An integrator wants us to build a tracked bomb disposal robot with an arm. They will fit it out for one customer, a metro operator whose teams check suspect bags without sending a person in. Count on 20 a year. It has to drive itself there: through a door with 850 mm clear width, up and down station stairs of 30° with 180 mm risers, and at 3 km/h or better on the flat. Leaving the arm aside, it can be 1.5 m long at most, because of their van, and 350 kg all up with its tools. It works in rain too, from -10 to +40 °C, for two hours on a charge. Their charge points are for 24 V systems, and their people must be able to change batteries with hand tools.

At the bag it should hold 12 kg straight ahead, 1.7 m beyond its own front, and grip things up to 220 mm wide. It also carries the customer's two water disruptors: 48 mm barrels, up to 4 kg and 100 J of recoil each, fired separately. The operator sees only through cameras, whether driving, gripping or aiming. Radio is poor in the tunnels, so it must also run on a cable from 120 m away, and it has to lay out 80 m of twin firing line. If the link drops or someone hits stop, everything stops within a second and it keeps hold of what it has lifted. The integrator will bolt their own sensors to the arm, so give them ordinary metric threads.

We cut, fold, weld, turn, mill and grind in house. Outside we have the usual foundries, moulders, gear cutters, hardeners, platers, board makers and catalogue suppliers.

The designer's answer:

**What decides the design**

The hard cases are 12 kg at full reach, which tries to tip the robot and loads every arm joint, and a 30° stair, which sizes the tracks. I take 277 kg for the robot with its tools, plus the payload. Twenty a year pays for no mould or casting pattern, so made parts come from plate, bar and tube.

**1. Climbing stairs without flippers**

Driven front flippers would climb well but add two axes. A fixed belt with a raised nose is enough: the idler's centre is 236 mm up, above a 180 mm riser. Stair edges lie 180 / sin 30° = 360 mm apart, and the belt bears over 815 mm, so it always spans two. Two bogie wheels a side rock by 5.6° each way to follow the edges.

- Pull needed: 289 kg x 9.81 x sin 30° = 1,420 N.
- Pull available: 2 x 95 Nm / 0.095 m = 2,000 N.
- Speed: 640°/s at that radius is 1.06 m/s, or 3.8 km/h.

Two straight gearmotors would need about 2 x 218 = 436 mm across a hull with 384 mm inside. Bevel gearboxes let the motors stand upright. The overhung sprocket shaft has its own bearing housing, so the gearbox carries torque alone.

**2. A heavy, low hull**

An aluminium hull would be lighter, but the mass limit has room and low weight resists tipping. The sides are 8 mm steel and double as track frames. Nose, floor and stern are one folded 4 mm plate. Deck and hatch are 20 mm aluminium, with pockets milled from below that leave 8 mm.

Lithium batteries would also save mass. I choose two 12 V, 80 Ah lead batteries behind the turret axis, because they are the counterweight. At 46.6 kg and 585 mm behind the front wheels' contact they give 267 Nm. The payload, 2.16 m ahead of that line, takes 254 Nm. The arm's own 550 Nm or so is left to the rest of the robot to balance, and that sum is still to be done.

**3. Reaching past the nose**

A turret lets the arm work without turning the tracks. The shoulder stands 335 mm ahead of the turret axis, so less arm is spent crossing the hull. Links of 687 and 950 mm and 520 mm to the grip reach 2.49 m from the axis, or 1.9 m past the belts.

A welded box arm would be stiff, but hard to build up round an actuator and cables. Two 8 mm aluminium plates with webs take both between them. They also carry spare M5 threads for the integrator: 58 on the upper arm and 6 on the forearm.

| Axis | Needed, estimated | Rated |
|---|---|---|
| Turret, arm out on a 10° slope | 1,000 x sin 10° = 174 Nm | 330 Nm |
| Shoulder | 550 arm + 254 payload = 804 Nm | 16 kN x 65 mm = 1,040 Nm |
| Elbow | 285 + 173 = 458 Nm | 740 Nm |
| Wrist pitch | 40 + 61 = 101 Nm | 120 Nm |
| Wrist roll, load 200 mm off axis | 24 Nm | 30 Nm |

Shoulder and elbow each have the same ball screw actuator, 35 mm shaft and pair of tapered bearings. At the elbow the actuator works through a four-bar linkage, which keeps useful leverage over 150°. A slewing ring under the deck carries the turret. The wrist pitches on a single-start worm, and a brake on its motor keeps it from running back under load.

**4. A grip that holds with the power off**

Parallel jaws on slides would jam with dirt. I use two pivoted tongs of wear steel, worked by rollers on a fork. They open to about 250 mm at the tips. The fork's 2,600 N gives each finger at least 1,300 N x 36 mm = 47 Nm, or about 350 N at mid-jaw. With friction of 0.3 on two faces that holds 210 N, against 118 N for 12 kg. A self-locking lead screw keeps the grip.

**5. Firing without breaking the wrist**

A rigid clamp would pass the shot straight into the worm. Each disruptor instead slides 90 mm on a linear guide into a damped gas spring: 100 J / 0.09 m is a mean of 1.1 kN. A collar on the barrel drives the saddles, so clamp friction isn't in the path. Each tool has its own output channel and line.

**6. Cable where radio fails**

A reel at the operator's end would drag the whole cable round every corner. The drum therefore rides on the robot and lays the cable down. It holds 150 m of 2.5 mm tether, which fills 62% of the winding space. Its motor turns fast enough to match the tracks at the bare core, and a level wind lays the turns. A plain reel on the forearm holds 100 m of firing line.

**7. Stopping**

The stop button and the computer's watchdog lie in one loop. Opening it drops the main contactor, the arm relays and the brake supply, so the spring-applied brakes on tracks, turret, arm and wrist close. The watchdog acts after 0.45 s. The tether drum, its level wind and the camera head hang on the standing supply and would stay live, so two more relays on the stop loop cut these motors too, but not the cameras. Drum and camera tilt then hold by brakes of their own. The drum's slips before the tether tears, as the tracks still roll a little: 3 Nm / 0.055 m = 55 N, against the 200 N that the tether bears. It stops the drum, about 0.011 kg m² at 19 rad/s, in 0.011 x 19 / 3 = 0.07 s. Level wind and camera pan are slow and light, and stop by their own friction.

**8. Cables, eyes and weather**

- Slip rings at turret, wrist and drum keep cables from twisting. The arm's harness runs between the plates in clips, with a bend round shoulder and elbow and a loop at the wrist.
- Cameras sit on the turret (pan and tilt), on the wrist and on the long disruptor.
- Rubber gaskets under deck and hatch are squeezed from 2.5 to 2 mm, down to a steel ring at each screw. Lip seals close turret, track drives and roll spindle.

**Making**

- Hull, arm and turret plates: laser-cut. Bearing seats are bored afterwards, those of one plate in one set-up.
- Belly, tray, forearm cover and hood: laser-cut and folded.
- Wheels: turned from polyamide. Sprockets: turned acetal with milled pockets.
- Shafts and pins: turned, mostly from pre-hardened 42CrMo4.
- Turret and roll gears: hobbed and hardened. Worm: hardened, with ground journals.
- Worm case, fork and tool saddles: milled from solid.
- Bought: belts, bearings, slewing ring, gearmotors, actuators, slip rings, worm wheel, guides, dampers, batteries, electronics apart from the power and driver boards, cameras and the driver boards' enclosure.

**Assembly and service**

1. Weld and paint the hull; fit the track drives.
2. Fit wheels and bogies. Lay the belts on with the idlers slid back 30 mm, then tension them by the jack screws.
3. Fit batteries and electronics tray.
4. Build the deck with slewing ring, turret and slew drive; screw it down.
5. Fit the hatch with its drum, then the shoulder actuator.
6. Build the arm from its far side, with worm gear, linkage and harness; close it with the near plates.
7. Fit wrist, gripper and tools, then the turret's boxes and camera. Zero the encoders and test the stop loop.

The batteries lift out under the screwed rear hatch. For deeper work the arm is pushed abeam by hand through a clutch release, and a hoist swings the deck up on two hinges, but not until these are replaced by stronger ones (see the weak spots).

**Check against the brief**

| Target | Verdict |
|---|---|
| 850 mm door | Met: 730 mm over the stern hoop |
| 1.5 m long | Met: 1,332 mm with the idlers right out |
| 350 kg | To be weighed: 277 kg estimated |
| 3 km/h | Met: 3.8 km/h |
| 30° stairs, 180 mm risers | Pull met; balance on the stair, up and down, to be worked out from the centre of mass, then tested |
| 12 kg at 1.7 m past the front | Reach met, 1.9 m; joint ratings suffice by estimate; tipping isn't shown: the moments of the whole robot about the front wheels' contact must be summed before the test |
| 220 mm grip | Width met near the tips, which open to about 250 mm; the jaws' roots open to 185 mm. The jaws then splay by up to 12° each, so their hold on a heavy, wide thing is to be tested |
| Two disruptors, 100 J | Clamps fit; the upper one's mean recoil puts 109 Nm on the wrist, rated 120 Nm. Peak recoil to be tested |
| Separate firing | Met: two channels |
| Cameras for driving, gripping, aiming | Met for driving, gripping and the long disruptor; aiming the short one by the wrist camera is to be tested |
| 120 m cable, 80 m line | Met: 150 m and 100 m |
| Stop within 1 s, load held | To be tested: 0.45 s plus brake time. Tether drum, level wind and camera head are cut with the rest; the drum's brake needs about 0.07 s once it has closed |
| Two hours | To be tested: 1.92 kWh, 70% used, allows 670 W on average. But 80 Ah is a 20-hour rating, and at 28 A and -10 °C the batteries give less. That capacity and the mean draw must be worked out before release |
| 24 V charging | Met: two 12 V batteries in series, with a 24 V, 15 A socket on the hatch |
| Batteries with hand tools | Hand tools suffice, but each weighs 23 kg: two people must lift it, by straps hooked into its handles. The straps aren't among the model's parts yet and must be added |
| Rain, -10 to +40 °C | To be tested, once the heat of motors and controllers in the closed hull at +40 °C has been calculated |
| Metric threads on the arm | Met: M5 |

Weak spots:

- Abeam, 12 kg at full reach would tip the robot. The controller limits it there to an estimated 12 kg at 2.0 m, or 3 kg at full reach.
- The upper disruptor fires 98 mm above the pitch axis. With 60 mm of stroke that would be 1.67 kN x 98 mm = 163 Nm, close to the drive's 170 Nm peak, and that from the mean force alone. Both dampers therefore have 90 mm: 100 J / 0.09 m x 98 mm = 109 Nm on average. Whether the peak force stays under 170 Nm / 98 mm = 1.73 kN is to be tested. Fired square to the forearm, a shot would load the elbow with 1.11 kN x 950 mm = 1.06 kNm against its 900 Nm peak, so shots must be kept nearly in line with the arm. The computer blocks the firing command unless the gripper is empty and the line of fire passes within 300 mm of both the elbow's and the shoulder's axis. At 1.73 kN that is 519 Nm. With the arm's own weight it makes 285 + 519 = 804 Nm at the elbow and 550 + 519 = 1,069 Nm at the shoulder, below their peaks of 900 and 1,200 Nm. The turret gets 1.73 kN x 130 mm = 225 Nm, against a peak of 400 Nm.
- The shut tongs leave an open diamond between them, so thin things must be taken in the toothed jaws.
- The deck's hinge bolts are bent hard when it is lifted with the arm abeam, so a safe lift is missed. Stronger hinges must replace them. The load on each hinge is to be worked out, and from it pins, lugs, their welds to the rim and the screws in the deck, with the safety factor of lifting gear.

The model that follows doesn't have the stronger hinges or the batteries' lifting straps yet. We can't release it before they are in.

design.py (build123d, millimetres) builds the pieces and their assembly, and ends with product, the parts list, where each made piece names the folder of its shop programs. Its other words: bodies: what moves as one, the first standing still; joins: how the copies of a body hold; joints: a tree, each at 0 in the pose drawn; holds_by: the pair that keeps a setting, or hand, or load; stops: copies that meet at the end of a range; loops: pins that close a linkage; couples: gears, screws, belts and cables; cables: drawn only; order: each copy with the way it comes from, and how far; show: about six seconds of the product at work; along: threaded on before the wire is fixed; yearly: how many are made in a year; spec: the ratings, loads, sizes and flows of such a product; drives: what moves each axis; tools: tool points with their payload; unit: two parts of one bought reducer or screw. Part 1 of 6:

FILE: design.py
"""Tracked bomb disposal robot: welded hull, turret, two-link arm, wrist and tong gripper."""
import math
from collections import defaultdict
from contextlib import contextmanager
from functools import cache

from build123d import *


EAST, WEST, AFT, AHEAD, UP, DOWN = (1, 0, 0), (-1, 0, 0), (0, 1, 0), (0, -1, 0), (0, 0, 1), (0, 0, -1)
SIDES = (1, -1)
CLEAR = {3: 3.4, 4: 4.5, 5: 5.5, 6: 6.6, 8: 9, 10: 11}  # ISO 273 clearance holes
CLINCH = {4: (5.4, 7.9, 2), 6: (8.7, 11, 4)}  # self-clinching nuts: hole, body and height
PRESS, SLIP, RUN, PILOT_PLAY = 0.04, 0.03, 0.06, 0.1  # interference and clearances, all on the shaft
LEAD, BACKLASH = 0.5, 0.05  # lead-in chamfer; how much each gear tooth is thinned, in modules


def polar(r, angle, centre=(0, 0)):
    return centre[0] + r * math.cos(math.radians(angle)), centre[1] + r * math.sin(math.radians(angle))


def pitch_circle(d, count, start=0, centre=(0, 0)):
    return [polar(d / 2, start + 360 * k / count, centre) for k in range(count)]


def grid(us, vs):
    return [(u, v) for u in us for v in vs]


def pair(v, middle=0):
    return middle - v, middle + v


def heading(a, b):
    return math.degrees(math.atan2(b[1] - a[1], b[0] - a[0]))


# ---- Hull. Side views are (y, z); the nose is toward -y and the turret axis at y = 0.
HULL_X, SIDE_T, BELLY_T, BELLY_R = 200, 8, 4, 5
HULL_IN = HULL_X - SIDE_T
FLOOR_Z, RIM_Z, BREAK_Y, STERN_Y, STERN_FALL = 65, 324, 225, 620, 6
NOSE = [(-471, RIM_Z), (-520, 260), (-520, 200), (-378, FLOOR_Z)]
STERN_Z = RIM_Z - (STERN_Y - BREAK_Y) * math.tan(math.radians(STERN_FALL))
STERN = [(STERN_Y - 45, FLOOR_Z), (STERN_Y, FLOOR_Z + 45), (STERN_Y, STERN_Z)]
INNER_FLOOR = FLOOR_Z + BELLY_T
NOSE_BOLT_X, NOSE_BOLT_Z = (-162, 0, 162), 232
OPENING_X, RIM_FRONT = 173, -467.8
DECK_X, DECK_FRONT, DECK_T, GASKET_T = 195, -410, 20, 2
GASKET_FREE, GASKET_STOP_D = 2.5, 12  # squeezed by a fifth, down to a steel ring at each screw
DECK_Z = RIM_Z + GASKET_T
HINGE_X, HINGE_Y, EYE_BOLT = 159, -432, (10, 40, 20, 12)  # DIN 444: thread, length, and the eye's diameter and width
HINGE_Z = DECK_Z + DECK_T / 2
SEAM_BOLT_X, SEAM_BOLT_IN = pair(61), 11  # they draw the rims' cross strip up against deck and hatch
SUNK_BOLTS = grid(pair(183), pair(100, -30)) + grid(SEAM_BOLT_X, [BREAK_Y - SEAM_BOLT_IN])  # the turret's nose sweeps over these
DOMED_BOLTS = grid(pair(183), (-395, -265, 205))
DECK_BOLTS = DOMED_BOLTS + SUNK_BOLTS
PROP_D, PROP_L, PROP_AT = 14, 410, (-178, 150)
HATCH_L = 392
HATCH_DOMED, HATCH_SUNK = grid(pair(183), (22, 150)) + grid((-130, 0, 130), [378]), grid(SEAM_BOLT_X, [SEAM_BOLT_IN])
HATCH_BOLTS = HATCH_DOMED + HATCH_SUNK
HATCH_PORTS = [(130, 125), (-130, 70), (85, 95), (130, 70)]  # antenna lead, tether, charger and breather
SKIN_T, DECK_POCKET, HATCH_POCKET = 8, (pair(160), (-375, -215)), (pair(160), (30, 355))
BULKHEAD_Y, TRAY_Z, TRAY_T = (-222, 430), 206, 3
LIMBER, DRAIN_AT = 12, (0, 550)  # water runs through the bulkheads' corners to a screw in the floor
TRAY_X, TRAY_BOLT_X = 171, (-60, 0, 60)
CONTROLLER, CONTROLLER_AT = (76, 130, 38), grid(pair(126), [-295])
COMPUTER, COMPUTER_AT = (170, 100, 50), (-72, -435)
CONVERTER, CONVERTER_AT = (120, 70, 35), (95, -435)
POWER_BOARD, POWER_BOARD_AT, BOARD_T, STANDOFF_H = (130, 100), (0, -295), 1.6, 12
BRAKE_PLUG, COUNT_PLUG, GAP_PAD, GAP_PAD_AT = (3, -28.5), (-1, 28), (22, 34, 10), (17, 0)  # on a driver board
BOARD_INSET, POWER_PLUG_Y = 5, 40
POWER_REAR, POWER_FRONT = (-48, -30, -10, 6, 21, 36, 51), (-46, -26, 28, 46)  # x of the power board's plugs
BATTERY, CLAMP_BAR_T = (315, 175, 190), 12  # EN 50342-2 size L4, over the posts; the two lie across
BATTERY_POST, POST_WELL, GAS_PORT_Z = (128, -60), (55, 50, 20), 180  # sunk posts and central degassing
BATTERY_Y, STOP_Y = BULKHEAD_Y[1] - BATTERY[1], BULKHEAD_Y[1] - 2 * BATTERY[1]
KEEL_IN, KEEL_Y, KEEL_W, KEEL_H = BATTERY[0] / 2 + 2, (35, 400), 20, 20  # a rail on each side of them
TIE_X, STOP_BOLT_X, STOP_BOLT_Y, STOP_X = 166, 144, -28, 156
STOP_BOLTS = grid(pair(STOP_BOLT_X), [STOP_BOLT_Y])
CONTACTOR, CONTACTOR_AT, FUSE = (84, 50, 55), (95, 45), (100, 34, 26)
RETURN_BAR, RETURN_BAR_AT = (100, 30, 26), (-90, 45)
SWITCH_D, BUTTON_AT = 22.5, (-90, 150)  # IEC 60947 22 mm panel holes; the stop button stands on the hatch
PANEL_Z, ISOLATOR_X, RELEASE_X, GAS_VENT_X = 250, 68, -68, 172  # all that stands on the stern lies above the hoop
BREAKER_X, BREAKER_D = (-32, 0, 32), 12.2
HOOP_D, HOOP_WALL, HOOP_R, HOOP_X, HOOP_END, HOOP_Z = 20, 2, 55, 300, 90, 222
HOOP_FOOT, HOOP_FOOT_X, HOOP_BOLTS = (60, 66, 6), 125, grid(pair(18), pair(23))
DRUM_AT, DRUM_D, DRUM_X, DRUM_WALL, DRUM_CHEEK_X, DRUM_CHEEK_T = (305, 165), 130, 158, 5, 172, 20
DRUM_CHEEK_BOLT_Y, ANTENNA_Y, DRUM_CHEEK_TOP, ANTENNA_POST_H = (225, 295, 365), 370, 215, 110
DRUM_CORE, DRUM_END_T, DRUM_STAYS, DRUM_UNIT_BOLTS = 110, 8, pitch_circle(86, 3, 90), pitch_circle(62, 4)
DRUM_IN, DRUM_MOTOR_L, DRUM_RING_L, DRUM_UNIT_D = DRUM_X - DRUM_END_T, 95, 40, 72
DRUM_LIP = (3, 5)  # wall and height of a rim that runs 1 mm from the cheek, so that no tether drops in
DRUM_CHEEK_BLANKS, POST_BLANK_Z = [(352, 205), (347, 174), (361, 153)], (30, 52, 74, 96)
LEVEL_WIND_BOLTS = grid([385], (170, 205))
LEVEL_WIND, LEVEL_WIND_AT, LEVEL_STROKE, CARRIAGE_L, EYE_DROP = (28, 47), (380, 164), 300, 28, 28  # behind the drum
AERIAL_JACK, AERIAL_TURN = (26, 12), 30  # the jack in the antenna's foot looks aft and inboard
TNC = (11.1, 0.907)  # its thread, 7/16-28 UNEF to IEC 61169-17

# ---- Running gear. Wheels are (y, z, radius).
BELT_X, BELT_W, CARCASS, TREAD, LUG_H, LUG_W, LUGS, POCKETS = 275, 120, 12, 10, 14, 30, 42, 10
IDLER, ROAD, SPROCKET, ROLLER = (-476, 236, 62), (-330, 110, 88), (485, 112, 90), (162, 212, 36)
BOGIE, BOGIE_SPAN = (80, 84, 62), 117
WHEEL_X, WHEEL_W, WHEEL_DISC = 225, 100, 30
WHEEL_BEARING, DRIVE_BEARING = (20, 42, 12), (25, 52, 15)  # 6004 and 6205
BOSS_H, STUB_D, SPACER_T, ROCKER_T, ROCKER_W = 20, 25, 3, 8, 60
ARM_TUBE, ARM_Z, MUD_SLOT, LEG_T = (80, 40, 4), 182, (55, 112, 10), 10
ARM_L = WHEEL_X + WHEEL_W - HULL_X + 5
BOGIE_PLAY = 1.5  # end play of a bogie on its two welded legs
LEG_X = pair((WHEEL_W - BOGIE_PLAY - LEG_T) / 2, BELT_X - LEG_T / 2)
BOGIE_STOP, BOGIE_STOP_D, BOGIE_SWING = (100, 50), 20, 5.6  # a stud above each end of the inner rocker
SLIDE_L, SLIDE_BOLT_Y, JACK_Y, JACK_T, NUT_BAR_T = 155, (-395, -355), -289, 15, 12
TAKE_UP, SLACK_OFF, JACK_L = 16, 30, 70  # the idler's travel from a snug belt, each way, and its screw
SLIDE_SINK, SLIDE_SINK_W, SLIDE_FLOOR = 3, 19, 6
WHEEL_PRESS, WHEEL_FLOAT = 0.2, 0.4  # nylon needs more grip than metal, and swells
DRIVE_PILOT, DRIVE_BOLTS, SLEEVE_L = 62, pitch_circle(78, 4, 45), 11
SPROCKET_T, HUB_D, HUB_BOSS, HUB_BOLTS = 42, 145, 50, pitch_circle(116, 6)
POCKET_W, SPROCKET_CHEEK_T, SPROCKET_CHEEK_BOLTS = LUG_W + 4, 30, pitch_circle(116, 6, 30)
SPROCKET_X = BELT_X - POCKET_W / 2
KEY, KEY_FLOOR, KEYWAY = (8, 7, 36), 8.5, 15.8  # DIN 6885 on a 25 mm shaft, radii
MOTOR_KEY, MOTOR_KEY_FLOOR, MOTOR_KEYWAY = (6, 6, 40), 6.5, 12.8  # DIN 6885 on a 20 mm shaft

# ---- Turret
DISC_D, DISC_Z, DISC_T, BORE_D, HUB_OD, SEAL_OD = 330, 351, 20, 160, 215, 240
RACE_D, RACE_SPLIT, RACE_H, RACE_STEP, RACE_SINK = 300, 230, 30, 4, 8
OUTER_BOLTS, INNER_BOLTS = pitch_circle(272, 12, 15), pitch_circle(186, 10, 90)
SLEW_M, SLEW_TEETH, SLEW_PINION, SLEW_FACE = 3, 72, 18, 20
SLEW_Y = -SLEW_M * (SLEW_TEETH + SLEW_PINION) / 2
GEAR_Z = DECK_Z - RACE_STEP - RACE_H - SLEW_FACE
SLEW_POSTS, POST_L, SLEW_PLATE_T = grid(pair(110), [-125]) + grid(pair(20), [-202]), 57, 10
SLEW_BOLTS, SLEW_TURN = pitch_circle(90, 4, 45), -20  # the motor points past the slip ring
RING, RING_FLANGE, RING_STUB = (100, 120), (132, 6), (60, 20)  # diameters and heights of the turret's slip ring
RING_BOLTS, RING_PIN, RING_PIN_Y = pitch_circle(116, 3, 90), (8, 50), -68
SPIGOT_H, SLEW_POST_SPIGOT, SLEW_PILOT = 3, 14, 40  # ring, gear, posts and gearbox all sit on spigots
DISC_GLAND_Y = (-39, -13, 13, 39)
TURRET_Z, CHEEK_X, CHEEK_T = DISC_Z + DISC_T, 21, 20
CHEEK_BOLT_Y, JACK_BASE = (-235, -190, -135, -45, 70, 130), (190, 610)
BOX, BOX_X, BOX_AT, BOX_WALL, LID_H = (260, 160, 90), 105, (-75, 454), 4, 18
BOX_BOLTS = grid((-160, 0), (400, 490))
BOX_GLANDS = grid((34, 59), (-58, -28, 2, 32)) + [(34, 60)]
DRIVER_BOARD, DRIVER_AT, DRIVER_INLET, DRIVER_OUTLET = (76, 66), grid((-80, 0, 80), pair(35)), -32, 32
BOX_LAMP = BOX_GLANDS[6]  # the gland's hole opposite lets a driver reach its screw
TOOL_UNIT, TOOL_UNIT_AT = (110, 220, 95), (-65, 440)
HEAD_AT, HEAD_PAN, HEAD_TILT, TILT_H, SHELF_T, SHELF_BOLT_Y = (105, 145, 560), 38, 10, 62, 12, (145, 175)

# ---- Arm. Each link has X along it, Y to its front or top, and Z across.
SHOULDER, UPPER_L, UPPER_ANGLE, FORE_L, FORE_ANGLE = (-335, 525), 687, 61, 950, 36.5
PIVOT_BEARING, PIN_D, EYE_W, RECESS = (35, 62, 18), 25, 20, 3  # 32007
PLATE_T, UPPER_Z, FORE_Z, DOUBLER_T = 8, 54, 43, 10
CUP_BACK, STAY_D, STAY_WAIST, STAY_BELL, ENCODER = 54, 62, 46, 12, (42, 50, 7)
RELIEF_DEEP, RELIEF_R = 5, 8  # pockets inside the plates of forearm and wrist
STAY_SPIGOT, SHOULDER_LEAD = 1.8, 90  # the angle at which the encoder's lead leaves the stay
STAY_SLOT = (6, ENCODER[2] + 1 + STAY_SPIGOT)
JOURNAL, SHAFT_SEAT = PIVOT_BEARING[0] + 0.025, PIVOT_BEARING[0] + 0.06
SHAFT_BOLTS = pitch_circle(21, 4, 45)
CRANK_PIN, JACK_PIN, ROCKER_PIN = (114, -63), (70, 33), (598, -42)  # in the upper arm
COUPLER_PIN, KNEE = (86, 30), (229, 4)  # in the forearm
LINK_T, LINK_W = 6, 44
ANCHOR_SEAT, ANCHOR_FLANGE, ANCHOR_CAP = 34, (37, 8), (30, 4)  # steel bushes under the elbow linkage's two anchor pins
UPPER_FRONT, UPPER_BACK = ((-17, 73), (755, 28)), -66
DOUBLER_BOLTS = [(-30, 20), (-36, -8), (-28, -36), (2, -44), (8, 42), (30, -34), (36, 48), (38, 0),
                 (60, -20), (62, -56), (88, -4), (96, -32), (102, 46), (118, 12), (120, -16)]
TIE_BARS, FOOT_CAP = [(-8, 59), (520, -28)], (-43, -93)
UPPER_BLANKS = (grid(range(147, 283, 27), [-16]) + grid((150, 180, 210), [-59]) + grid((144, 172, 200), [42])
                + [(-30, -63), (-4, -66), (28, -92), (44, -76), (72, -90), (502, -14), (502, -40), (522, -2), (544, -8), (550, -38),
                   (606, -2), (614, -22), (680, -28), (684, -52), (722, -4), (730, -38), (742, -8)])
FORE_BLANKS = [(70, 10), (94, 6), (114, 6), (134, -5), (174, -5), (174, -24)]
BACK_WEB_X, BACK_WEB_T, BACK_WEB_BOLT_X = (225, 570), 10, (240, 275, 310, 400, 470, 515, 555)
RIB_START, RIB, RIB_BOLT_X = 165, (280, 12, 20), (20, 80, 140, 200, 260)
FORE_TAIL, FORE_TOP, FORE_BOTTOM, COVER_T, COVER_LIP, COVER_END = -55, 53, -55, 1.5, 36, 870
HOUSING_PILOT, HOUSING_BOLTS = 70, pitch_circle(84, 6)
WEB_X, WEB_BOLT_Y, WEB_T = (372, 402, 595, 625, 655, 685), (5, -17, -39), 10
COVER_BOLTS, PAN_X, PAN_BOLT_X = grid((200, 480, 740, 855), [44]), (430, 850), (450, 560, 730, 835)
FORE_RELIEF_Y = (-41, 37)
NEAR_RELIEFS, FAR_RELIEFS = ((186, 262), (287, 362), (440, 585), (695, 880)), ((108, 362), (412, 450), (468, 528), (546, 585), (695, 880))
JUNCTION, JUNCTION_X = (70, 90, 26), 498
CLIP_STRAP, CLIP_FOOT, CLIP_Y = (13, 17, 8), (18, 2), -11  # harness clips: the strap's bore, outside and width, and the foot
UPPER_CLIP_X, UPPER_CLIP_H, FORE_CLIP_X, FORE_CLIP_H = (400, 485), 17, 197, 13
CLEAT, CLEAT_BOLTS = (10, 80, 3), grid([430], (-36, 22))
REEL_AT, REEL_D, REEL_W, REEL_CORE, REEL_FOOT = (262, 173), 150, 112, 70, ((274, 22), (275, 2))
DRAG_WASHER, DRAG_WAVES, DRAG_ROOM = (17, 30, 0.3), 3, 1.9  # the washer's room also takes the reel's growth with heat

# ---- Wrist and gripper, from the pitch axis
PITCH_Y, ROLL_POSE = 15, 25
WORM_M, WORM_D, WHEEL_TEETH, WORM_L, WORM_TILT = 2.5, 26, 40, 34, 10  # 63 between centres
WORM_Y = -(WORM_D + WORM_M * WHEEL_TEETH) / 2
WORM_LEAD = math.pi * WORM_M
PITCH_BEARING, WORM_BEARING, WORM_SPAN, SQUARE = (25, 47, 12), (17, 35, 10), 30, 18  # 6005 and 7003
WORM_SHIM = (25, 34.8, 0.5)  # DIN 988, picked on assembly to preload the worm's bearings lightly
CASE_X, CASE_R, CASE_BORE, CASE_BOTTOM, CASE_FLANGE = 44, 60, 110, WORM_Y - 21, (18, 37)
CASE_BOLTS, CASE_END_BOLTS = grid(pair(44), [44]) + grid(pair(36), [WORM_Y]), grid(pair(12), pair(29))
WRIST_TOP, WRIST_BOTTOM, WRIST_END = 48, -62, 292
BACK_X, BACK_T, MID_X, MID_T, FRONT_X, FRONT_T = 100, 8, 239, 15, 272, 20
WALL_BOLT_Y, WALL_BOLT_Z = (30, 3, -24), pair(42)
WRIST_RELIEFS, WRIST_RELIEF_Y = ((30, 95), (113, 267)), (-38, 31)
ROLL_POSTS, ROLL_POST_SPIGOT = [(-30, 39.5), (30, 39.5), (-33, -48)], 8
ROLL_BEARING, ROLL_M, ROLL_TEETH, ROLL_PINION, ROLL_FACE = (45, 68, 12), 1.5, 54, 18, 14  # 71909
PINION_BORE, PINION_KEYWAY = 10.1, (3, 6.4)  # loose on the gearbox's 10 mm shaft and its DIN 6885 key
PINION_BUSH, PINION_COLLAR = (16, 18, 10), (20, 1.8)  # ISO 3547 bushes, one in each wall
ROLL_ANGLE = -50  # where the roll motor lies round the spindle
ROLL_MOTOR = polar(ROLL_M * (ROLL_TEETH + ROLL_PINION) / 2, ROLL_ANGLE)
ROLL_MOTOR_BOLTS, SLIP_BOLTS = pitch_circle(28, 4, 45), pitch_circle(35, 3, 90)
SPINDLE_TAIL, SPINDLE_END, GRIP_SEAT, PALM_BOLTS = 138, 304, 274, grid(pair(15), pair(25))
SPINDLE_BORE, PLUG_L, SLIP_RING_L, SLIP_ROTOR = 33, 12, 26, (8, 19)
COUPLING, COUPLING_GRIP = (7.6, 12.3, 15), (12, 4)  # a silicone hose, and the bore that grips its end
PALM_Z, PALM_T, PALM_PLATE_BOLTS = 18, 6, grid((328, 340), pair(26))
FINGER_AT, FINGER_T, FINGER_PIN, FINGER_TIE, FINGER_GAP = (377, 36), 8, 12, (62, 30), 1.2
FINGER_HUB, JAW_ROOT, JAW_ANGLE, JAW_L, JAW_TOOTH, JAW_TEETH = 16, (66, 12), -35, 168, (10, 3), 10
BEVEL_LAND, BEVEL_ANGLE = 3, 25  # the blades lead each other in
FEELER_AT, FEELER_ANGLE, FEELER_D, FEELER_L, FEELER_IN = (207.5, -81), -52, 4, 100, 12
GRIP_TRAVEL, GRIP_LEAD, FORK_X, FORK_ROOT = 31, 3, 316, 334
FORK_PIN, FORK_ROLLER = (10, 35), (10.1, 16, 9)  # a hardened roller for each blade
# From the finger's pivot. The rollers seat in the slots' outer ends, which stops the gripper both open and shut
TAIL_SLOT, TAIL_W = (34, math.hypot(FINGER_AT[1], GRIP_TRAVEL / 2)), 30
GRIP_PIN_X = FINGER_AT[0] - GRIP_TRAVEL / 2
HOOD_X, HOOD_Z, HOOD_TOP, SOLE_T, END_T = (93, 355), 65, 152, 4, 8
HOOD_FLOOR = WRIST_TOP + SOLE_T
HOOD_BOLT_Y, END_BOLT_Z, CAMERA_X = (66, 134), pair(25), 270
HOOD_GLANDS = [(-28, 100), (28, 100), (36, 75), (-36, 127)]
HOOD_BACK_X, HOOD_CAP = 123, (322, 17)  # the back is set in, so that the leads can bend at full pitch
TOOL_D, CLAMP_X, CLAMP_T, CLAMP_SPAN = 48, (22, 222), 15, 32
NEAR_TOOL, FAR_TOOL = (115, 10), (130, 98)  # (distance across, Y)
RAIL_X, GUIDE_X, RAIL_T, RAIL_DROP, RAIL_BOLT_X = (-220, 260), -90, 8, 54, (95, 140, 185, 230)
GUIDE, GUIDE_BLOCK, GUIDE_BOLT_X = (15, 9.5), (32, 32, 16), [40 * k - 70.5 for k in range(9)]  # miniature size 15
DAMPER, DAMPER_D, DAMPER_L, RECOIL, DAMPER_BLOCK_T = (40, -32), 30, 140, 90, 12  # its place is from the tool's axis
STRUT_T, STRUT_FOOT, COLLAR_D = 12, 14, 60  # a collar on each barrel drives its saddles back
WRIST_LAMP, LAMP_EAR_X, LAMP_EAR_T = (100, 88), 140, 12

ELBOW = polar(UPPER_L, UPPER_ANGLE, SHOULDER)
HATCH = Pos(0, BREAK_Y, RIM_Z) * Rot(-STERN_FALL, 0, 0)
UPPER = Plane((0, *SHOULDER), (0, *polar(1, UPPER_ANGLE)), EAST).location
FORE = Plane((0, *ELBOW), (0, *polar(-1, FORE_ANGLE)), WEST).location
WRIST = FORE * Pos(FORE_L, PITCH_Y)
IN_CASE = Pos(FORE_L, PITCH_Y) * Rot(0, 0, -WORM_TILT)
HAND = WRIST * Rot(ROLL_POSE, 0, 0)
KNEE_IN_UPPER = tuple((UPPER.inverse() * FORE * Pos(*KNEE)).position)[:2]
ROCKER_L, COUPLER_L = math.dist(ROCKER_PIN, KNEE_IN_UPPER), math.dist(COUPLER_PIN, KNEE)
RIB_ANGLE = heading(*UPPER_FRONT)
RIB_AT = Pos(*UPPER_FRONT[0]) * Rot(0, 0, RIB_ANGLE) * Pos(RIB_START, -RIB[1] / 2)
RIB_BOLTS = [tuple((RIB_AT * Pos(x, 0)).position)[:2] for x in RIB_BOLT_X]
BACK_WEB_BOLTS = grid(BACK_WEB_BOLT_X, [UPPER_BACK + 7])
WALL_X = (BACK_X + BACK_T / 2, FRONT_X + FRONT_T / 2)
END_X = (HOOD_BACK_X + END_T / 2, HOOD_X[1] - END_T / 2)


# ---- Sketches and features that many pieces share
def outline(points, plane=Plane.XY):
    """A face through points (u, v), or (u, v, corner radius)."""
    area = sum(a[0] * b[1] - a[1] * b[0] for a, b in zip(points, points[1:] + points[:1]))
    with BuildSketch(plane) as sketch:
        Polygon(*[p[:2] for p in (points if area > 0 else points[::-1])], align=None)
        for u, v, radius in (p for p in points if len(p) > 2):
            fillet(sketch.vertices().sort_by_distance((u, v, 0))[0], radius)
    return sketch.sketch


def rectangle(us, vs, radius=0, plane=Plane.XY):
    corners = [(us[0], vs[0]), (us[1], vs[0]), (us[1], vs[1]), (us[0], vs[1])]
    return outline([(*c, radius) if radius else c for c in corners], plane)


def slot(a, b, width, plane=Plane.XY):
    with BuildSketch(plane) as sketch:
        with Locations(((a[0] + b[0]) / 2, (a[1] + b[1]) / 2)):
            SlotCenterToCenter(math.dist(a, b), width, rotation=heading(a, b))
    return sketch.sketch


def section(*points):
    """Half section of a round piece through points (diameter, z), or (diameter, z, chamfer)."""
    flat, corners = [(p[0] / 2, p[1]) for p in points], []
    for k, p in enumerate(points):
        beside = (flat[k - 1], flat[(k + 1) % len(flat)])
        corners += [polar(p[2], heading(flat[k], q), flat[k]) for q in beside] if len(p) > 2 else [flat[k]]
    return outline(corners, Plane.XZ)


def strip(path, t, radius, plane=Plane.XY):
    """Section of a folded sheet whose outside follows the path; the path turns left at each fold."""
    ways = [heading(a, b) for a, b in zip(path, path[1:])]
    inside = [polar(t, ways[0] + 90, path[0])]
    for p, a, b in zip(path[1:], ways, ways[1:]):
        turn = (b - a) % 360
        inside.append((*polar(t / math.cos(math.radians(turn / 2)), a + 90 + turn / 2, p), radius))
    inside.append(polar(t, ways[-1] + 90, path[-1]))
    return outline([path[0], *[(*p, radius + t) for p in path[1:-1]], path[-1], *inside[::-1]], plane)


def gear(module, teeth, plane=Plane.XY, addendum=1):
    """Involute outline, 20 degrees, with a tooth on +X."""
    r = module * teeth / 2
    angle = math.radians(20)
    base, root, tip = r * math.cos(angle), r - 1.25 * module, r + addendum * module
    involute = lambda a: math.tan(a) - a
    half = lambda q: math.degrees((math.pi / 2 - BACKLASH) * module / (2 * r) + involute(angle)
                                  - involute(math.acos(min(base / q, 1))))
    radii = [root, *[max(base, root) + (tip - max(base, root)) * f for f in (0.05, 0.25, 0.5, 0.75, 1)]]
    points = []
    for k in range(teeth):
        flank = [(q, -half(q)) for q in radii] + [(q, half(q)) for q in radii[::-1]]
        points.append([polar(q, 360 * k / teeth + a) for q, a in flank])
    with BuildSketch(plane) as sketch:
        with BuildLine():
            for tooth, following in zip(points, points[1:] + points[:1]):
                Line(tooth[0], tooth[1])
                ThreePointArc(tooth[1], tooth[3], tooth[5])
                Line(tooth[5], tooth[6])
                ThreePointArc(tooth[6], tooth[8], tooth[10])
                Polyline(tooth[10], tooth[11], following[0])
        make_face()
    return sketch.sketch


def on(z, points):
    return [(u, v, z) for u, v in points]


def facing(point, out):
    """A place at the point whose +Z looks along out."""
    return Plane(point, z_dir=out).location


def drill(d, depth, points, out=UP):
    """Holes from a face that looks along out."""
    with Locations(*[facing(p, out) for p in points]):
        Cylinder(d / 2, depth, align=(Align.CENTER, Align.CENTER, Align.MAX), mode=Mode.SUBTRACT)


def tap(m, depth, points, out=UP):
    """Tapped holes, drawn at their major diameter."""
    drill(m, depth, points, out)


def countersink(m, depth, points, out=UP, tapped=False):
    """Holes for ISO 10642 heads: clearance holes, or tapped ones."""
    drill(m if tapped else CLEAR[m], depth, points, out)
    with Locations(*[facing(p, out) for p in points]):
        Cone(m / 2, 1.12 * m, 0.62 * m, align=(Align.CENTER, Align.CENTER, Align.MAX), mode=Mode.SUBTRACT)


def seat(d, depth, points, out=UP):
    """A bore that fits, with its lead-in."""
    drill(d, depth, points, out)
    with Locations(*[facing(p, out) for p in points]):
        Cone(d / 2 - 1, d / 2 + LEAD, 1 + LEAD, align=(Align.CENTER, Align.CENTER, Align.MAX), mode=Mode.SUBTRACT)


def stud(d, length, point=(0, 0, 0), out=UP):
    with Locations(facing(point, out)):
        Cylinder(d / 2, length, align=(Align.CENTER, Align.CENTER, Align.MIN))


def keyway(width, top, zs):
    """A broached keyway on +X, out to the radius top."""
    extrude(rectangle((0, top), pair(width / 2), plane=Plane.XY.offset(zs[0])), zs[1] - zs[0], mode=Mode.SUBTRACT)


def keyseat(width, length, floor, z):
    """A round-ended keyseat on +X, with its middle at z."""
    ends = pair((length - width) / 2, z)
    extrude(slot((0, ends[0]), (0, ends[1]), width, Plane.YZ.offset(floor)), 10, mode=Mode.SUBTRACT)


def relieve(spans, ys, side):
    """Pockets in the inner face of a plate that lies on that side of z = 0."""
    for xs in spans:
        extrude(rectangle(xs, ys, RELIEF_R), side * RELIEF_DEEP, mode=Mode.SUBTRACT)


def corners(size, inset, centre=(0, 0)):
    return grid(pair(size[0] / 2 - inset, centre[0]), pair(size[1] / 2 - inset, centre[1]))


def ears(size, centre=(0, 0)):
    return grid(pair(size[0] / 2 - 7, centre[0]), [centre[1]])


# ---- Hull
HOOP_NUTS = [(s * HOOP_FOOT_X + u, HOOP_Z + v) for s in SIDES for u, v in HOOP_BOLTS]


@cache
def make_belly():
    """Nose, floor and stern in one folded plate between the sides."""
    with BuildPart() as p:
        extrude(strip(NOSE + STERN, BELLY_T, BELLY_R, Plane.YZ), HULL_IN, both=True)
        drill(CLEAR[6], BELLY_T, [(x, NOSE[1][0], NOSE_BOLT_Z) for x in NOSE_BOLT_X], AHEAD)
        drill(SWITCH_D, BELLY_T, [(x, STERN_Y, PANEL_Z) for x in (ISOLATOR_X, RELEASE_X, GAS_VENT_X)], AFT)
        drill(BREAKER_D, BELLY_T, [(x, STERN_Y, PANEL_Z) for x in BREAKER_X], AFT)
        tap(6, BELLY_T, [(*DRAIN_AT, FLOOR_Z)], DOWN)
        drill(CLINCH[6][0], BELLY_T, [(x, STERN_Y, z) for x, z in HOOP_NUTS], AFT)
    return p.part


@cache
def make_hull_side():
    """Side plate and track frame, from the nose to the break in the deck."""
    with BuildPart() as p:
        nose = [NOSE[0], *[(*q, BELLY_R + BELLY_T) for q in NOSE[1:]]]
        extrude(outline([*nose, (BREAK_Y, FLOOR_Z), (BREAK_Y, RIM_Z)]), SIDE_T)
        drill(CLEAR[10], SIDE_T, on(SIDE_T, grid(SLIDE_BOLT_Y, [IDLER[1]]) + [ROAD[:2]]))
    return p.part


@cache
def make_nut_bar():
    """Welded all round inside the hull's side, for the tension slide's screws"""
    with BuildPart() as p:
        extrude(rectangle((SLIDE_BOLT_Y[0] - 15, SLIDE_BOLT_Y[1] + 15), pair(14, IDLER[1]), 6), NUT_BAR_T)
        tap(10, NUT_BAR_T, on(NUT_BAR_T, grid(SLIDE_BOLT_Y, [IDLER[1]])))
    return p.part


@cache
def make_stern_side():
    with BuildPart() as p:
        stern = [*[(*q, BELLY_R + BELLY_T) for q in STERN[:2]], STERN[2]]
        extrude(outline([(BREAK_Y, FLOOR_Z), *stern, (BREAK_Y, RIM_Z)]), SIDE_T)
        drill(DRIVE_PILOT, SIDE_T, on(SIDE_T, [SPROCKET[:2]]))
        drill(CLEAR[6], SIDE_T, [(SPROCKET[0] + u, SPROCKET[1] + v, SIDE_T) for u, v in DRIVE_BOLTS])
    return p.part


@cache
def make_bulkhead():
    """Cross wall; the front one carries the tray, the rear one stops the batteries"""
    with BuildPart() as p:
        half = [(HULL_IN - LIMBER, INNER_FLOOR), (HULL_IN, INNER_FLOOR + LIMBER), (HULL_IN, TRAY_Z)]
        extrude(outline(half + [(-x, z) for x, z in half[::-1]]), SIDE_T)
        for x in pair(95):
            extrude(rectangle(pair(70, x), (95, 175), 15), SIDE_T, mode=Mode.SUBTRACT)
        tap(4, 12, [(x, TRAY_Z, SIDE_T / 2) for x in TRAY_BOLT_X], AFT)
        tap(8, SIDE_T, [(*PROP_AT, SIDE_T)])
    return p.part


@cache
def make_deck_prop():
    """Stowed on the front bulkhead. Screwed into the rim, its point in a hole of the deck, it holds the deck open"""
    with BuildPart() as p:
        revolve(section((0, 0), (PROP_D, 0, 1), (PROP_D, PROP_L - 10), (4, PROP_L), (0, PROP_L)), Axis.Z)
        tap(8, 18, [(0, 0, 0)], DOWN)
    return p.part


def frame(xs, ys, opening, t, d, bolts):
    """A flat frame round an opening in the hull's top."""
    with BuildPart() as p:
        extrude(rectangle(xs, ys), t)
        extrude(rectangle(pair(OPENING_X), opening, 8), t, mode=Mode.SUBTRACT)
        drill(d, t, on(t, bolts))
    return p.part


DECK_OPENING, HATCH_OPENING = (DECK_FRONT + 25, BREAK_Y - 22), (22, HATCH_L - 28)


@cache
def make_deck_rim():
    return frame(pair(HULL_IN), (RIM_FRONT, BREAK_Y), DECK_OPENING, SIDE_T, 8, DECK_BOLTS)


@cache
def make_hatch_rim():
    """Butts on the deck rim, and the V between them is welded tight."""
    front = SIDE_T * math.tan(math.radians(STERN_FALL))
    return frame(pair(HULL_IN), (front, HATCH_L + 1), HATCH_OPENING, SIDE_T, 8, HATCH_BOLTS)


@cache
def make_deck_gasket():
    return frame(pair(DECK_X), (DECK_FRONT, BREAK_Y), DECK_OPENING, GASKET_FREE, GASKET_STOP_D, DECK_BOLTS)


@cache
def make_hatch_gasket():
    return frame(pair(DECK_X), (0, HATCH_L), HATCH_OPENING, GASKET_FREE, GASKET_STOP_D, HATCH_BOLTS)


@cache
def make_gasket_stop():
    """Lies in a gasket's hole, so that the screw clamps through metal"""
    return sleeve(8.4, GASKET_STOP_D, GASKET_T)


@cache
def make_deck():
    """The plinth: the slewing ring and its drive hang under it."""
    with BuildPart() as p:
        front = [(x, DECK_FRONT, 12) for x in pair(DECK_X)]
        extrude(outline([*front, (DECK_X, BREAK_Y), (-DECK_X, BREAK_Y)]), DECK_T)
        seat(SEAL_OD, DECK_T, [(0, 0, 0)], DOWN)
        extrude(rectangle(*DECK_POCKET, 15), DECK_T - SKIN_T, mode=Mode.SUBTRACT)
        tap(8, 17, on(0, OUTER_BOLTS + SLEW_POSTS), DOWN)  # blind, so that no rain gets in
        drill(SLEW_POST_SPIGOT, SPIGOT_H, on(0, SLEW_POSTS), DOWN)
        tap(EYE_BOLT[0], 23, [(x, DECK_FRONT, DECK_T / 2) for x in pair(HINGE_X)], AHEAD)
        drill(CLEAR[8], DECK_T, on(DECK_T, DOMED_BOLTS))
        countersink(8, DECK_T, on(DECK_T, SUNK_BOLTS))
    return p.part


DRUM_CHEEK_BOLTS = grid(pair(DRUM_CHEEK_X + DRUM_CHEEK_T / 2), DRUM_CHEEK_BOLT_Y)


@cache
def make_hatch():
    """Cover over the batteries and track motors; it carries the drum."""
    with BuildPart() as p:
        extrude(rectangle(pair(DECK_X), (0, HATCH_L), 4), DECK_T)
        drill(CLEAR[8], DECK_T, on(DECK_T, HATCH_DOMED))
        countersink(8, DECK_T, on(DECK_T, HATCH_SUNK))
        drill(SWITCH_D, DECK_T, [(*BUTTON_AT, DECK_T)])
        countersink(8, DECK_T, on(0, DRUM_CHEEK_BOLTS), DOWN)
        extrude(rectangle(*HATCH_POCKET, 15), DECK_T - SKIN_T, mode=Mode.SUBTRACT)
        tap(16, DECK_T, on(DECK_T, HATCH_PORTS))  # M16 x 1.5
    return p.part


@cache
def make_keel():
    """Guides the batteries, and takes the screws of their clamp and, in its toe, of their stop"""
    (front, rear), out, toe = KEEL_Y, KEEL_IN + KEEL_W, (STOP_BOLT_X - 12, STOP_Y - 8)
    with BuildPart() as p:
        extrude(outline([(toe[0], front, 6), (out, front, 6), (out, rear, 6), (KEEL_IN, rear, 6), (KEEL_IN, toe[1], 4), (*toe, 6)]), KEEL_H)
        tap(8, KEEL_H, on(KEEL_H, [(STOP_BOLT_X, STOP_Y + STOP_BOLT_Y), (TIE_X, BATTERY_Y)]))
    return p.part


@cache
def make_battery_clamp():
    """Bar over both batteries, with the main fuse on it"""
    with BuildPart() as p:
        extrude(rectangle(pair(OPENING_X - 1), pair(FUSE[1] / 2), 6), CLAMP_BAR_T)
        for s in SIDES:
            extrude(slot((s * TIE_X, 0), (s * HULL_IN, 0), CLEAR[8]), CLAMP_BAR_T, mode=Mode.SUBTRACT)
        tap(5, CLAMP_BAR_T, on(CLAMP_BAR_T, ears(FUSE)))
    return p.part


STOP_PATH = [(-45, 0), (0, 0), (0, 110)]
STOP_STUDS = ears(CONTACTOR, CONTACTOR_AT) + ears(RETURN_BAR, RETURN_BAR_AT)


@cache
def make_battery_stop():
    """Angle in front of the batteries, with the contactor and the return bar on it"""
    with BuildPart() as p:
        extrude(strip(STOP_PATH, TRAY_T, TRAY_T, Plane.YZ), STOP_X, both=True)
        drill(CLEAR[8], TRAY_T, on(TRAY_T, STOP_BOLTS))
        drill(5, TRAY_T, [(x, 0, z) for x, z in STOP_STUDS], AFT)
    return p.part


TRAY_UNITS = [(CONTROLLER, at) for at in CONTROLLER_AT] + [(COMPUTER, COMPUTER_AT), (CONVERTER, CONVERTER_AT)]
TRAY_FRONT = NOSE[1][0] + BELLY_T
TRAY_PATH = [(TRAY_FRONT, NOSE_BOLT_Z + 14), (TRAY_FRONT, TRAY_Z), (BULKHEAD_Y[0] + 14, TRAY_Z)]


@cache
def make_tray():
    """Electronics tray, held by the three screws in the nose"""
    with BuildPart() as p:
        extrude(strip(TRAY_PATH, TRAY_T, TRAY_T, Plane.YZ), TRAY_X, both=True)
        drill(CLINCH[6][0], TRAY_T, [(x, TRAY_FRONT, NOSE_BOLT_Z) for x in NOSE_BOLT_X], AHEAD)
        top = TRAY_Z + TRAY_T
        drill(CLEAR[4], TRAY_T, on(top, grid(TRAY_BOLT_X, [BULKHEAD_Y[0] + SIDE_T / 2])))
        drill(CLINCH[4][0], TRAY_T, on(top, [q for size, at in TRAY_UNITS for q in corners(size, 6, at)]))
        drill(4.2, TRAY_T, on(top, corners(POWER_BOARD, BOARD_INSET, POWER_BOARD_AT)))
    return p.part


def board(size):
    with BuildPart() as p:
        extrude(rectangle(pair(size[0] / 2), pair(size[1] / 2)), BOARD_T)
        drill(3.2, BOARD_T, on(BOARD_T, corners(size, BOARD_INSET)))
    return p.part


@cache
def make_power_board():
    """The arm's two stop relays, that of drum and level wind, the watchdog and the plugs of each rail"""
    return board(POWER_BOARD)


@cache
def make_driver_board():
    """One joint's H-bridge, brake output, encoder input and CAN node"""
    return board(DRIVER_BOARD)


@cache
def make_hoop():
    """Stern bumper, which also keeps the tether off the belts."""
    with BuildPart() as p:
        with BuildLine() as path:
            Line((HOOP_END, 0), (HOOP_X, 0))
            ThreePointArc((HOOP_X, 0), (HOOP_X + HOOP_R, HOOP_R), (HOOP_X, 2 * HOOP_R))
            Line((HOOP_X, 2 * HOOP_R), (-HOOP_X, 2 * HOOP_R))
            ThreePointArc((-HOOP_X, 2 * HOOP_R), (-HOOP_X - HOOP_R, HOOP_R), (-HOOP_X, 0))
            Line((-HOOP_X, 0), (-HOOP_END, 0))
        with BuildSketch(Plane.YZ.offset(HOOP_END)):
            Circle(HOOP_D / 2)
            Circle(HOOP_D / 2 - HOOP_WALL, mode=Mode.SUBTRACT)
        sweep(path=path.wire())
    return p.part


@cache
def make_hoop_foot():
    with BuildPart() as p:
        extrude(rectangle(pair(HOOP_FOOT[0] / 2), pair(HOOP_FOOT[1] / 2), 8), HOOP_FOOT[2])
        drill(CLEAR[6], HOOP_FOOT[2], on(HOOP_FOOT[2], HOOP_BOLTS))
    return p.part


DRUM_KEY, DRUM_KEY_X, DRUM_KEY_FLOOR, DRUM_KEYWAY = (5, 5, 16), DRUM_CHEEK_X + 10, 5, 10.3  # DIN 6885, axle to cheek


@cache
def make_drum_cheek():
    foot, t = GASKET_T + DECK_T, DRUM_CHEEK_T
    with BuildPart() as p:
        extrude(outline([(180, foot), (HATCH_L, foot), (HATCH_L, DRUM_CHEEK_TOP, 4), (345, DRUM_CHEEK_TOP, 4),
                         (335, 192, 12), (283, 184, 16), (272, 120, 90)]), t)
        drill(16, t, [(*DRUM_AT, t)])
        extrude(rectangle((DRUM_AT[0], DRUM_AT[0] + DRUM_KEYWAY), pair(DRUM_KEY[0] / 2, DRUM_AT[1])), t, mode=Mode.SUBTRACT)
        countersink(5, 12, on(t, DRUM_CHEEK_BLANKS), tapped=True)
        countersink(5, t, on(t, LEVEL_WIND_BOLTS))
        countersink(5, t, on(0, LEVEL_WIND_BOLTS), DOWN)  # either face may lie outward
        tap(8, 22, [(y, foot, t / 2) for y in DRUM_CHEEK_BOLT_Y], AHEAD)
        tap(10, 22, [(ANTENNA_Y, DRUM_CHEEK_TOP, t / 2)], AFT)
    return p.part


@cache
def make_drum_tube():
    """The tether is wound on it, and its inner end goes through the wall to the slip ring"""
    with BuildPart() as p:
        with BuildSketch():
            Circle(DRUM_CORE / 2)
            Circle(DRUM_CORE / 2 - DRUM_WALL, mode=Mode.SUBTRACT)
        extrude(amount=DRUM_X, both=True)
        drill(5, 2 * DRUM_WALL, [(DRUM_CORE / 2, 0, DRUM_RING_L / 2 - DRUM_IN)], EAST)
    return p.part


@cache
def make_drum_end():
    (_, od, w), t = WHEEL_BEARING, DRUM_END_T
    spigot, rim, (wall, lip) = DRUM_CORE - 2 * DRUM_WALL - 0.4, DRUM_D + 16, DRUM_LIP
    with BuildPart() as p:
        revolve(section((34, -t, LEAD), (spigot, -t, 1), (spigot, 0), (rim, 0, 1), (rim, t + lip, 0.3), (rim - 2 * wall, t + lip, 0.3),
                        (rim - 2 * wall, t), (od, t, LEAD), (od, t - w), (34, t - w)), Axis.Z)
        countersink(6, 2 * t, on(t, DRUM_STAYS))
        countersink(5, 2 * t, on(t, DRUM_UNIT_BOLTS))
    return p.part


@cache
def make_drum_stay():
    """Three draw the drum's ends onto its tube"""
    return pin(DRUM_IN - 0.2, 12)


DRUM_MOTOR_KEY_X = DRUM_IN - DRUM_MOTOR_L / 2
LEAD_BORE, LEAD_SLOT, LEAD_SLOT_X, LEAD_SLOT_FLOOR = (10, 120), (8, 36), -91, 2.6


@cache
def make_drum_axle():
    """The drum's lead comes in through one end, and out of a slot inside the drum"""
    inner, end = DRUM_X + DRUM_END_T - WHEEL_BEARING[2], DRUM_CHEEK_X + DRUM_CHEEK_T - 0.5
    with BuildPart() as p:
        half = [(25, inner, LEAD), (20, inner), (20, DRUM_CHEEK_X, LEAD), (16 - SLIP, DRUM_CHEEK_X),
                (16 - SLIP, end, LEAD), (0, end)]
        revolve(section(*[(d, -z, *c) for d, z, *c in half[::-1]], *half), Axis.Z)
        tap(6, 16, [(0, 0, end)])
        drill(*LEAD_BORE, [(0, 0, -end)], DOWN)
        keyseat(*LEAD_SLOT, LEAD_SLOT_FLOOR, LEAD_SLOT_X)
        keyseat(KEY[0], KEY[2], KEY_FLOOR, DRUM_MOTOR_KEY_X)
        keyseat(DRUM_KEY[0], DRUM_KEY[2], DRUM_KEY_FLOOR, DRUM_KEY_X)
    return p.part


@cache
def make_antenna_post():
    with BuildPart() as p:
        revolve(section((0, 0), (20, 0), (28, 8), (28, ANTENNA_POST_H, 1), (0, ANTENNA_POST_H)), Axis.Z)
        tap(10, 22, [(0, 0, 0)], DOWN)
        tap(10, 22, [(0, 0, ANTENNA_POST_H)])
        tap(6, 8, [(0, -14, z) for z in POST_BLANK_Z], AHEAD)
    return p.part


# ---- Running gear
def twin_wheel(radius, waist):
    """Two discs on one hub: the belt's lugs run between them."""
    d, far = 2 * radius, WHEEL_W - WHEEL_DISC
    od, w = WHEEL_BEARING[1] - WHEEL_PRESS, WHEEL_BEARING[2] + WHEEL_FLOAT
    with BuildPart() as p:
        revolve(section((od, 0, LEAD), (d, 0, 3), (d, WHEEL_DISC), (waist, WHEEL_DISC), (waist, far), (d, far),
                        (d, WHEEL_W, 3), (od, WHEEL_W, LEAD), (od, WHEEL_W - w), (34, WHEEL_W - w),
                        (34, WHEEL_W - w - 2), (28, WHEEL_W - w - 2), (28, w + 2), (34, w + 2), (34, w), (od, w)), Axis.Z)
    return p.part


@cache
def make_road_wheel():
    return twin_wheel(ROAD[2], 90)


@cache
def make_bogie_wheel():
    """Also the idler."""
    return twin_wheel(BOGIE[2], 60)


@cache
def make_top_roller():
    return twin_wheel(ROLLER[2], 40)


@cache
def make_axle_boss():
    with BuildPart() as p:
        revolve(section((STUB_D, 0), (56, 0), (56, BOSS_H, 1), (STUB_D, BOSS_H, LEAD)), Axis.Z)
    return p.part


STUB_COLLAR = WHEEL_X - HULL_X - BOSS_H


def overhung_axle(seat_length, thread_depth):
    """Pressed in; a screw from behind draws its collar tight, so that it can't rock and work out."""
    end = STUB_COLLAR + WHEEL_W - 0.5
    with BuildPart() as p:
        revolve(section((0, -seat_length), (STUB_D + PRESS, -seat_length, LEAD), (STUB_D + PRESS, 0), (32, 0), (32, 3),
                        (26, 3), (26, STUB_COLLAR), (20, STUB_COLLAR), (20, end, LEAD), (0, end)), Axis.Z)
        tap(8, 18, [(0, 0, end)])
        tap(10, thread_depth, [(0, 0, -seat_length)], DOWN)
    return p.part


@cache
def make_stub_axle():
    """For a road wheel, and for a top roller, which bears only the belt and needs no screw"""
    return overhung_axle(BOSS_H - 1, 21)


@cache
def make_idler_axle():
    return overhung_axle(BOSS_H - SLIDE_FLOOR - 0.5, 18)


@cache
def make_axle_cap():
    with BuildPart() as p:
        revolve(section((0, 0), (30, 0), (30, 1), (40, 1), (40, 7, 1.5), (0, 7)), Axis.Z)
        countersink(8, 7, [(0, 0, 7)])
    return p.part

@cache
def make_pin_cap():
    with BuildPart() as p:
        revolve(section((0, 0), (34, 0), (34, 5, 1), (0, 5)), Axis.Z)
        countersink(6, 5, [(0, 0, 5)])
    return p.part


def sleeve(bore, od, length):
    with BuildPart() as p:
        revolve(section((bore, 0, 0.3), (od, 0, 0.3), (od, length, 0.3), (bore, length, 0.3)), Axis.Z)
    return p.part


@cache
def make_wheel_spacer():
    return sleeve(20.1, 26, SPACER_T)


@cache
def make_wheel_tube():
    """Lies between a wheel's inner rings, so that the cap's screw doesn't load the balls"""
    return sleeve(20.5, 26, WHEEL_W - 2 * WHEEL_BEARING[2])


@cache
def make_drum_spacer():
    return sleeve(20.1, 26, DRUM_CHEEK_X - DRUM_X - DRUM_END_T)


@cache
def make_drive_sleeve():
    """Spacer and seal land on 25 mm shafts"""
    return sleeve(25.1, 32, SLEEVE_L)


SLIDE_SLOT = grid((SLIDE_BOLT_Y[0] - IDLER[0] - SLACK_OFF, SLIDE_BOLT_Y[1] - IDLER[0] + TAKE_UP), [0])


@cache
def make_tension_slide():
    """Carries the idler; a jack screw sets it and two screws clamp it"""
    with BuildPart() as p:
        extrude(outline([(-26, -26, 20), (SLIDE_L, -26, 5), (SLIDE_L, 26, 5), (-26, 26, 20)]), BOSS_H)
        seat(STUB_D, BOSS_H - SLIDE_FLOOR, [(0, 0, BOSS_H)])
        countersink(10, SLIDE_FLOOR, [(0, 0, 0)], DOWN)
        extrude(slot(*SLIDE_SLOT, CLEAR[10]), BOSS_H, mode=Mode.SUBTRACT)
        extrude(slot(*SLIDE_SLOT, SLIDE_SINK_W, Plane.XY.offset(BOSS_H)), -SLIDE_SINK, mode=Mode.SUBTRACT)
    return p.part


@cache
def make_jack_lug():
    """Takes a belt's jack screw; two more are the deck's hinge lugs."""
    with BuildPart() as p:
        extrude(outline([(-18, 0), (18, 0), (18, 23, 6), (-18, 23, 6)]), JACK_T)
        tap(10, JACK_T, [(0, 12, JACK_T)])
    return p.part


@cache
def make_bogie_arm():
    w, h, wall = ARM_TUBE
    with BuildPart() as p:
        with BuildSketch():
            RectangleRounded(w, h, wall + 2)
            RectangleRounded(w - 2 * wall, h - 2 * wall, 2, mode=Mode.SUBTRACT)
        extrude(amount=ARM_L)
        extrude(slot(*grid([0], MUD_SLOT[:2]), MUD_SLOT[2], Plane.YZ), w, both=True, mode=Mode.SUBTRACT)  # lets mud out
    return p.part


@cache
def make_bogie_leg():
    top = ARM_Z - BOGIE[1]
    with BuildPart() as p:
        extrude(outline([(-33, -28, 20), (33, -28, 20), (33, top), (-33, top)]), LEG_T)
        drill(23, LEG_T, [(0, 0, LEG_T)])
    return p.part


@cache
def make_bogie_stop():
    end = WHEEL_X - SPACER_T - HULL_X
    with BuildPart() as p:
        revolve(section((0, 0), (BOGIE_STOP_D, 0), (BOGIE_STOP_D, end, 1), (0, end)), Axis.Z)
    return p.part


@cache
def make_rocker():
    with BuildPart() as p:
        extrude(slot((-BOGIE_SPAN, 0), (BOGIE_SPAN, 0), ROCKER_W), ROCKER_T)
        drill(16, ROCKER_T, on(ROCKER_T, grid((-BOGIE_SPAN, 0, BOGIE_SPAN), [0])))
    return p.part


@cache
def make_bogie_axle():
    """Pressed into the inner rocker and screwed to the outer one"""
    span = WHEEL_W + 2 * SPACER_T
    end = span + ROCKER_T - 0.5
    with BuildPart() as p:
        revolve(section((0, -ROCKER_T), (16 + PRESS, -ROCKER_T, LEAD), (16 + PRESS, 0), (20, 0), (20, span, LEAD),
                        (16 - SLIP, span), (16 - SLIP, end, LEAD), (0, end)), Axis.Z)
        tap(8, 18, [(0, 0, end)])
    return p.part


DRIVE_SEATS = (HULL_IN + 1, HULL_IN + 1 + DRIVE_BEARING[2] + 2 * SLEEVE_L)  # x of the two bearings
HUB_X = DRIVE_SEATS[1] + DRIVE_BEARING[2] + SLEEVE_L
HUB_L, DRIVE_KEY_X, MOTOR_KEY_X = 54, 283, DRIVE_SEATS[0] - 27


@cache
def make_drive_housing():
    """Bearing housing of a sprocket shaft; z = 0 is the hull's side"""
    _, od, w = DRIVE_BEARING
    a, b = (x - HULL_X for x in DRIVE_SEATS)
    with BuildPart() as p:
        revolve(section((od, a, LEAD), (DRIVE_PILOT - SLIP, a, LEAD), (DRIVE_PILOT - SLIP, 0), (92, 0), (92, 10, 1),
                        (66, 10), (66, 54, 1), (od, 54, LEAD), (od, b), (45, b), (45, a + w), (od, a + w)), Axis.Z)
        drill(CLEAR[6], 10, on(10, DRIVE_BOLTS))
    return p.part


@cache
def make_drive_shaft():
    """z is the distance from the hull's middle"""
    a, end = DRIVE_SEATS[0], HUB_X + HUB_L - 0.5
    with BuildPart() as p:
        revolve(section((0, a - 51), (20 - SLIP, a - 51, 1), (20 - SLIP, a - 3), (31, a - 3), (31, a), (25, a),
                        (25, HUB_X - 2), (25 - SLIP, HUB_X - 2), (25 - SLIP, end, 1), (0, end)), Axis.Z)
        keyseat(KEY[0], KEY[2], KEY_FLOOR, DRIVE_KEY_X)
        keyseat(MOTOR_KEY[0], MOTOR_KEY[2], MOTOR_KEY_FLOOR, MOTOR_KEY_X)
        tap(8, 18, [(0, 0, end)])
    return p.part


@cache
def make_sprocket_hub():
    back = SPROCKET_X + SPROCKET_T - HUB_X
    with BuildPart() as p:
        revolve(section((25, 0, LEAD), (HUB_BOSS - PILOT_PLAY, 0, 1), (HUB_BOSS - PILOT_PLAY, back), (HUB_D, back),
                        (HUB_D, back + 6, 1), (56, back + 6), (48, HUB_L), (25, HUB_L, LEAD)), Axis.Z)
        keyway(KEY[0], KEYWAY, (0, HUB_L))
        drill(CLEAR[6], 6, on(back + 6, HUB_BOLTS))
        drill(20, 6, on(back + 6, pitch_circle(96, 6, 30)))
    return p.part


@cache
def make_sprocket():
    """The belt rides on the rim. Its lugs lie in the pockets, between the outer wall and the cheek."""
    r = SPROCKET[2]
    with BuildPart() as p:
        stud(2 * r, SPROCKET_T)
        for k in range(POCKETS):
            pocket = [(r + 2, -16), (r + 2, 16), (r - LUG_H - 2.5, 9, 5.5), (r - LUG_H - 2.5, -9, 5.5)]
            extrude(outline(pocket, Plane.XY.rotated((0, 0, 90 + 360 * k / POCKETS))), POCKET_W, mode=Mode.SUBTRACT)
        seat(HUB_BOSS, SPROCKET_T, [(0, 0, SPROCKET_T)])
        tap(6, 24, on(SPROCKET_T, HUB_BOLTS))
        tap(6, 24, on(0, SPROCKET_CHEEK_BOLTS), DOWN)
    return p.part


@cache
def make_sprocket_cheek():
    """Closes the pockets on the hull's side and carries the belt there; it centres on the hub"""
    d, t = 2 * SPROCKET[2], SPROCKET_CHEEK_T
    with BuildPart() as p:
        revolve(section((HUB_BOSS, 0, LEAD), (d, 0), (d, t, 3), (72, t, 1), (72, 3), (HUB_BOSS, 3)), Axis.Z)
        drill(CLEAR[6], t, on(t, SPROCKET_CHEEK_BOLTS))
    return p.part


def belt_runs():
    """Each wheel that the belt wraps, with the outward angles at which the belt meets and leaves it."""
    wheels = [SPROCKET, ROLLER, IDLER, ROAD]
    leaves = [heading(a, b) - math.degrees(math.acos((a[2] - b[2]) / math.dist(a[:2], b[:2])))
              for a, b in zip(wheels, wheels[1:] + wheels[:1])]
    return [(w, leaves[k - 1], leaves[k - 1] + (leaves[k] - leaves[k - 1]) % 360) for k, w in enumerate(wheels)]


def belt_loop(offset):
    with BuildLine() as loop:
        arcs = [[polar(w[2] + offset, a, w) for a in (meets, (meets + leaves) / 2, leaves)]
                for w, meets, leaves in belt_runs()]
        for arc, following in zip(arcs, arcs[1:] + arcs[:1]):
            ThreePointArc(*arc)
            Line(arc[2], following[0])
    return loop.wire()


@cache
def make_belt():
    """Bought corded rubber belt: staggered cleats outside, one row of drive lugs inside."""
    cord = (belt_loop(0).length * POCKETS / (2 * math.pi) - LUGS * SPROCKET[2]) / (LUGS - POCKETS)
    pitch_line = belt_loop(cord)
    start = pitch_line.param_at_point((SPROCKET[0], SPROCKET[1] - SPROCKET[2] - cord))

    def stations(shift):
        ats = [(start + (k + shift) / LUGS) % 1 for k in range(LUGS)]
        return [Pos(pitch_line @ u) * Rot(0, 0, heading((0, 0), tuple(pitch_line % u))) for u in ats]

    lug = outline([(-12, cord - 3), (12, cord - 3), (6.5, cord + LUG_H), (-6.5, cord + LUG_H)])
    foot, top = cord - CARCASS + 4, cord - CARCASS - TREAD
    cleat = outline([(-15, foot), (15, foot), (9, top), (-9, top)])
    with BuildPart() as p:
        extrude(Face(belt_loop(CARCASS), [belt_loop(0)]), BELT_W / 2, both=True)
        extrude([(at * lug).face() for at in stations(0)], LUG_W / 2, both=True)
        for s, shift in zip(SIDES, (0, 0.5)):
            extrude([(at * cleat).face() for at in stations(shift)], BELT_W / 2, dir=(0, 0, s))
    return p.part


# ---- Turret
@cache
def make_turret_gear():
    with BuildPart() as p:
        extrude(gear(SLEW_M, SLEW_TEETH), SLEW_FACE)
        revolve(section((0, SLEW_FACE), (BORE_D - RUN, SLEW_FACE), (BORE_D - RUN, SLEW_FACE + SPIGOT_H, LEAD),
                        (0, SLEW_FACE + SPIGOT_H)), Axis.Z)
        drill(BORE_D - 12, SLEW_FACE + SPIGOT_H, [(0, 0, 0)], DOWN)
        tap(8, SLEW_FACE, on(SLEW_FACE, INNER_BOLTS))
    return p.part


@cache
def make_turret_pinion():
    with BuildPart() as p:
        extrude(gear(SLEW_M, SLEW_PINION), SLEW_FACE)
        seat(20, SLEW_FACE, [(0, 0, 0)], DOWN)
        keyway(MOTOR_KEY[0], MOTOR_KEYWAY, (0, SLEW_FACE))
    return p.part
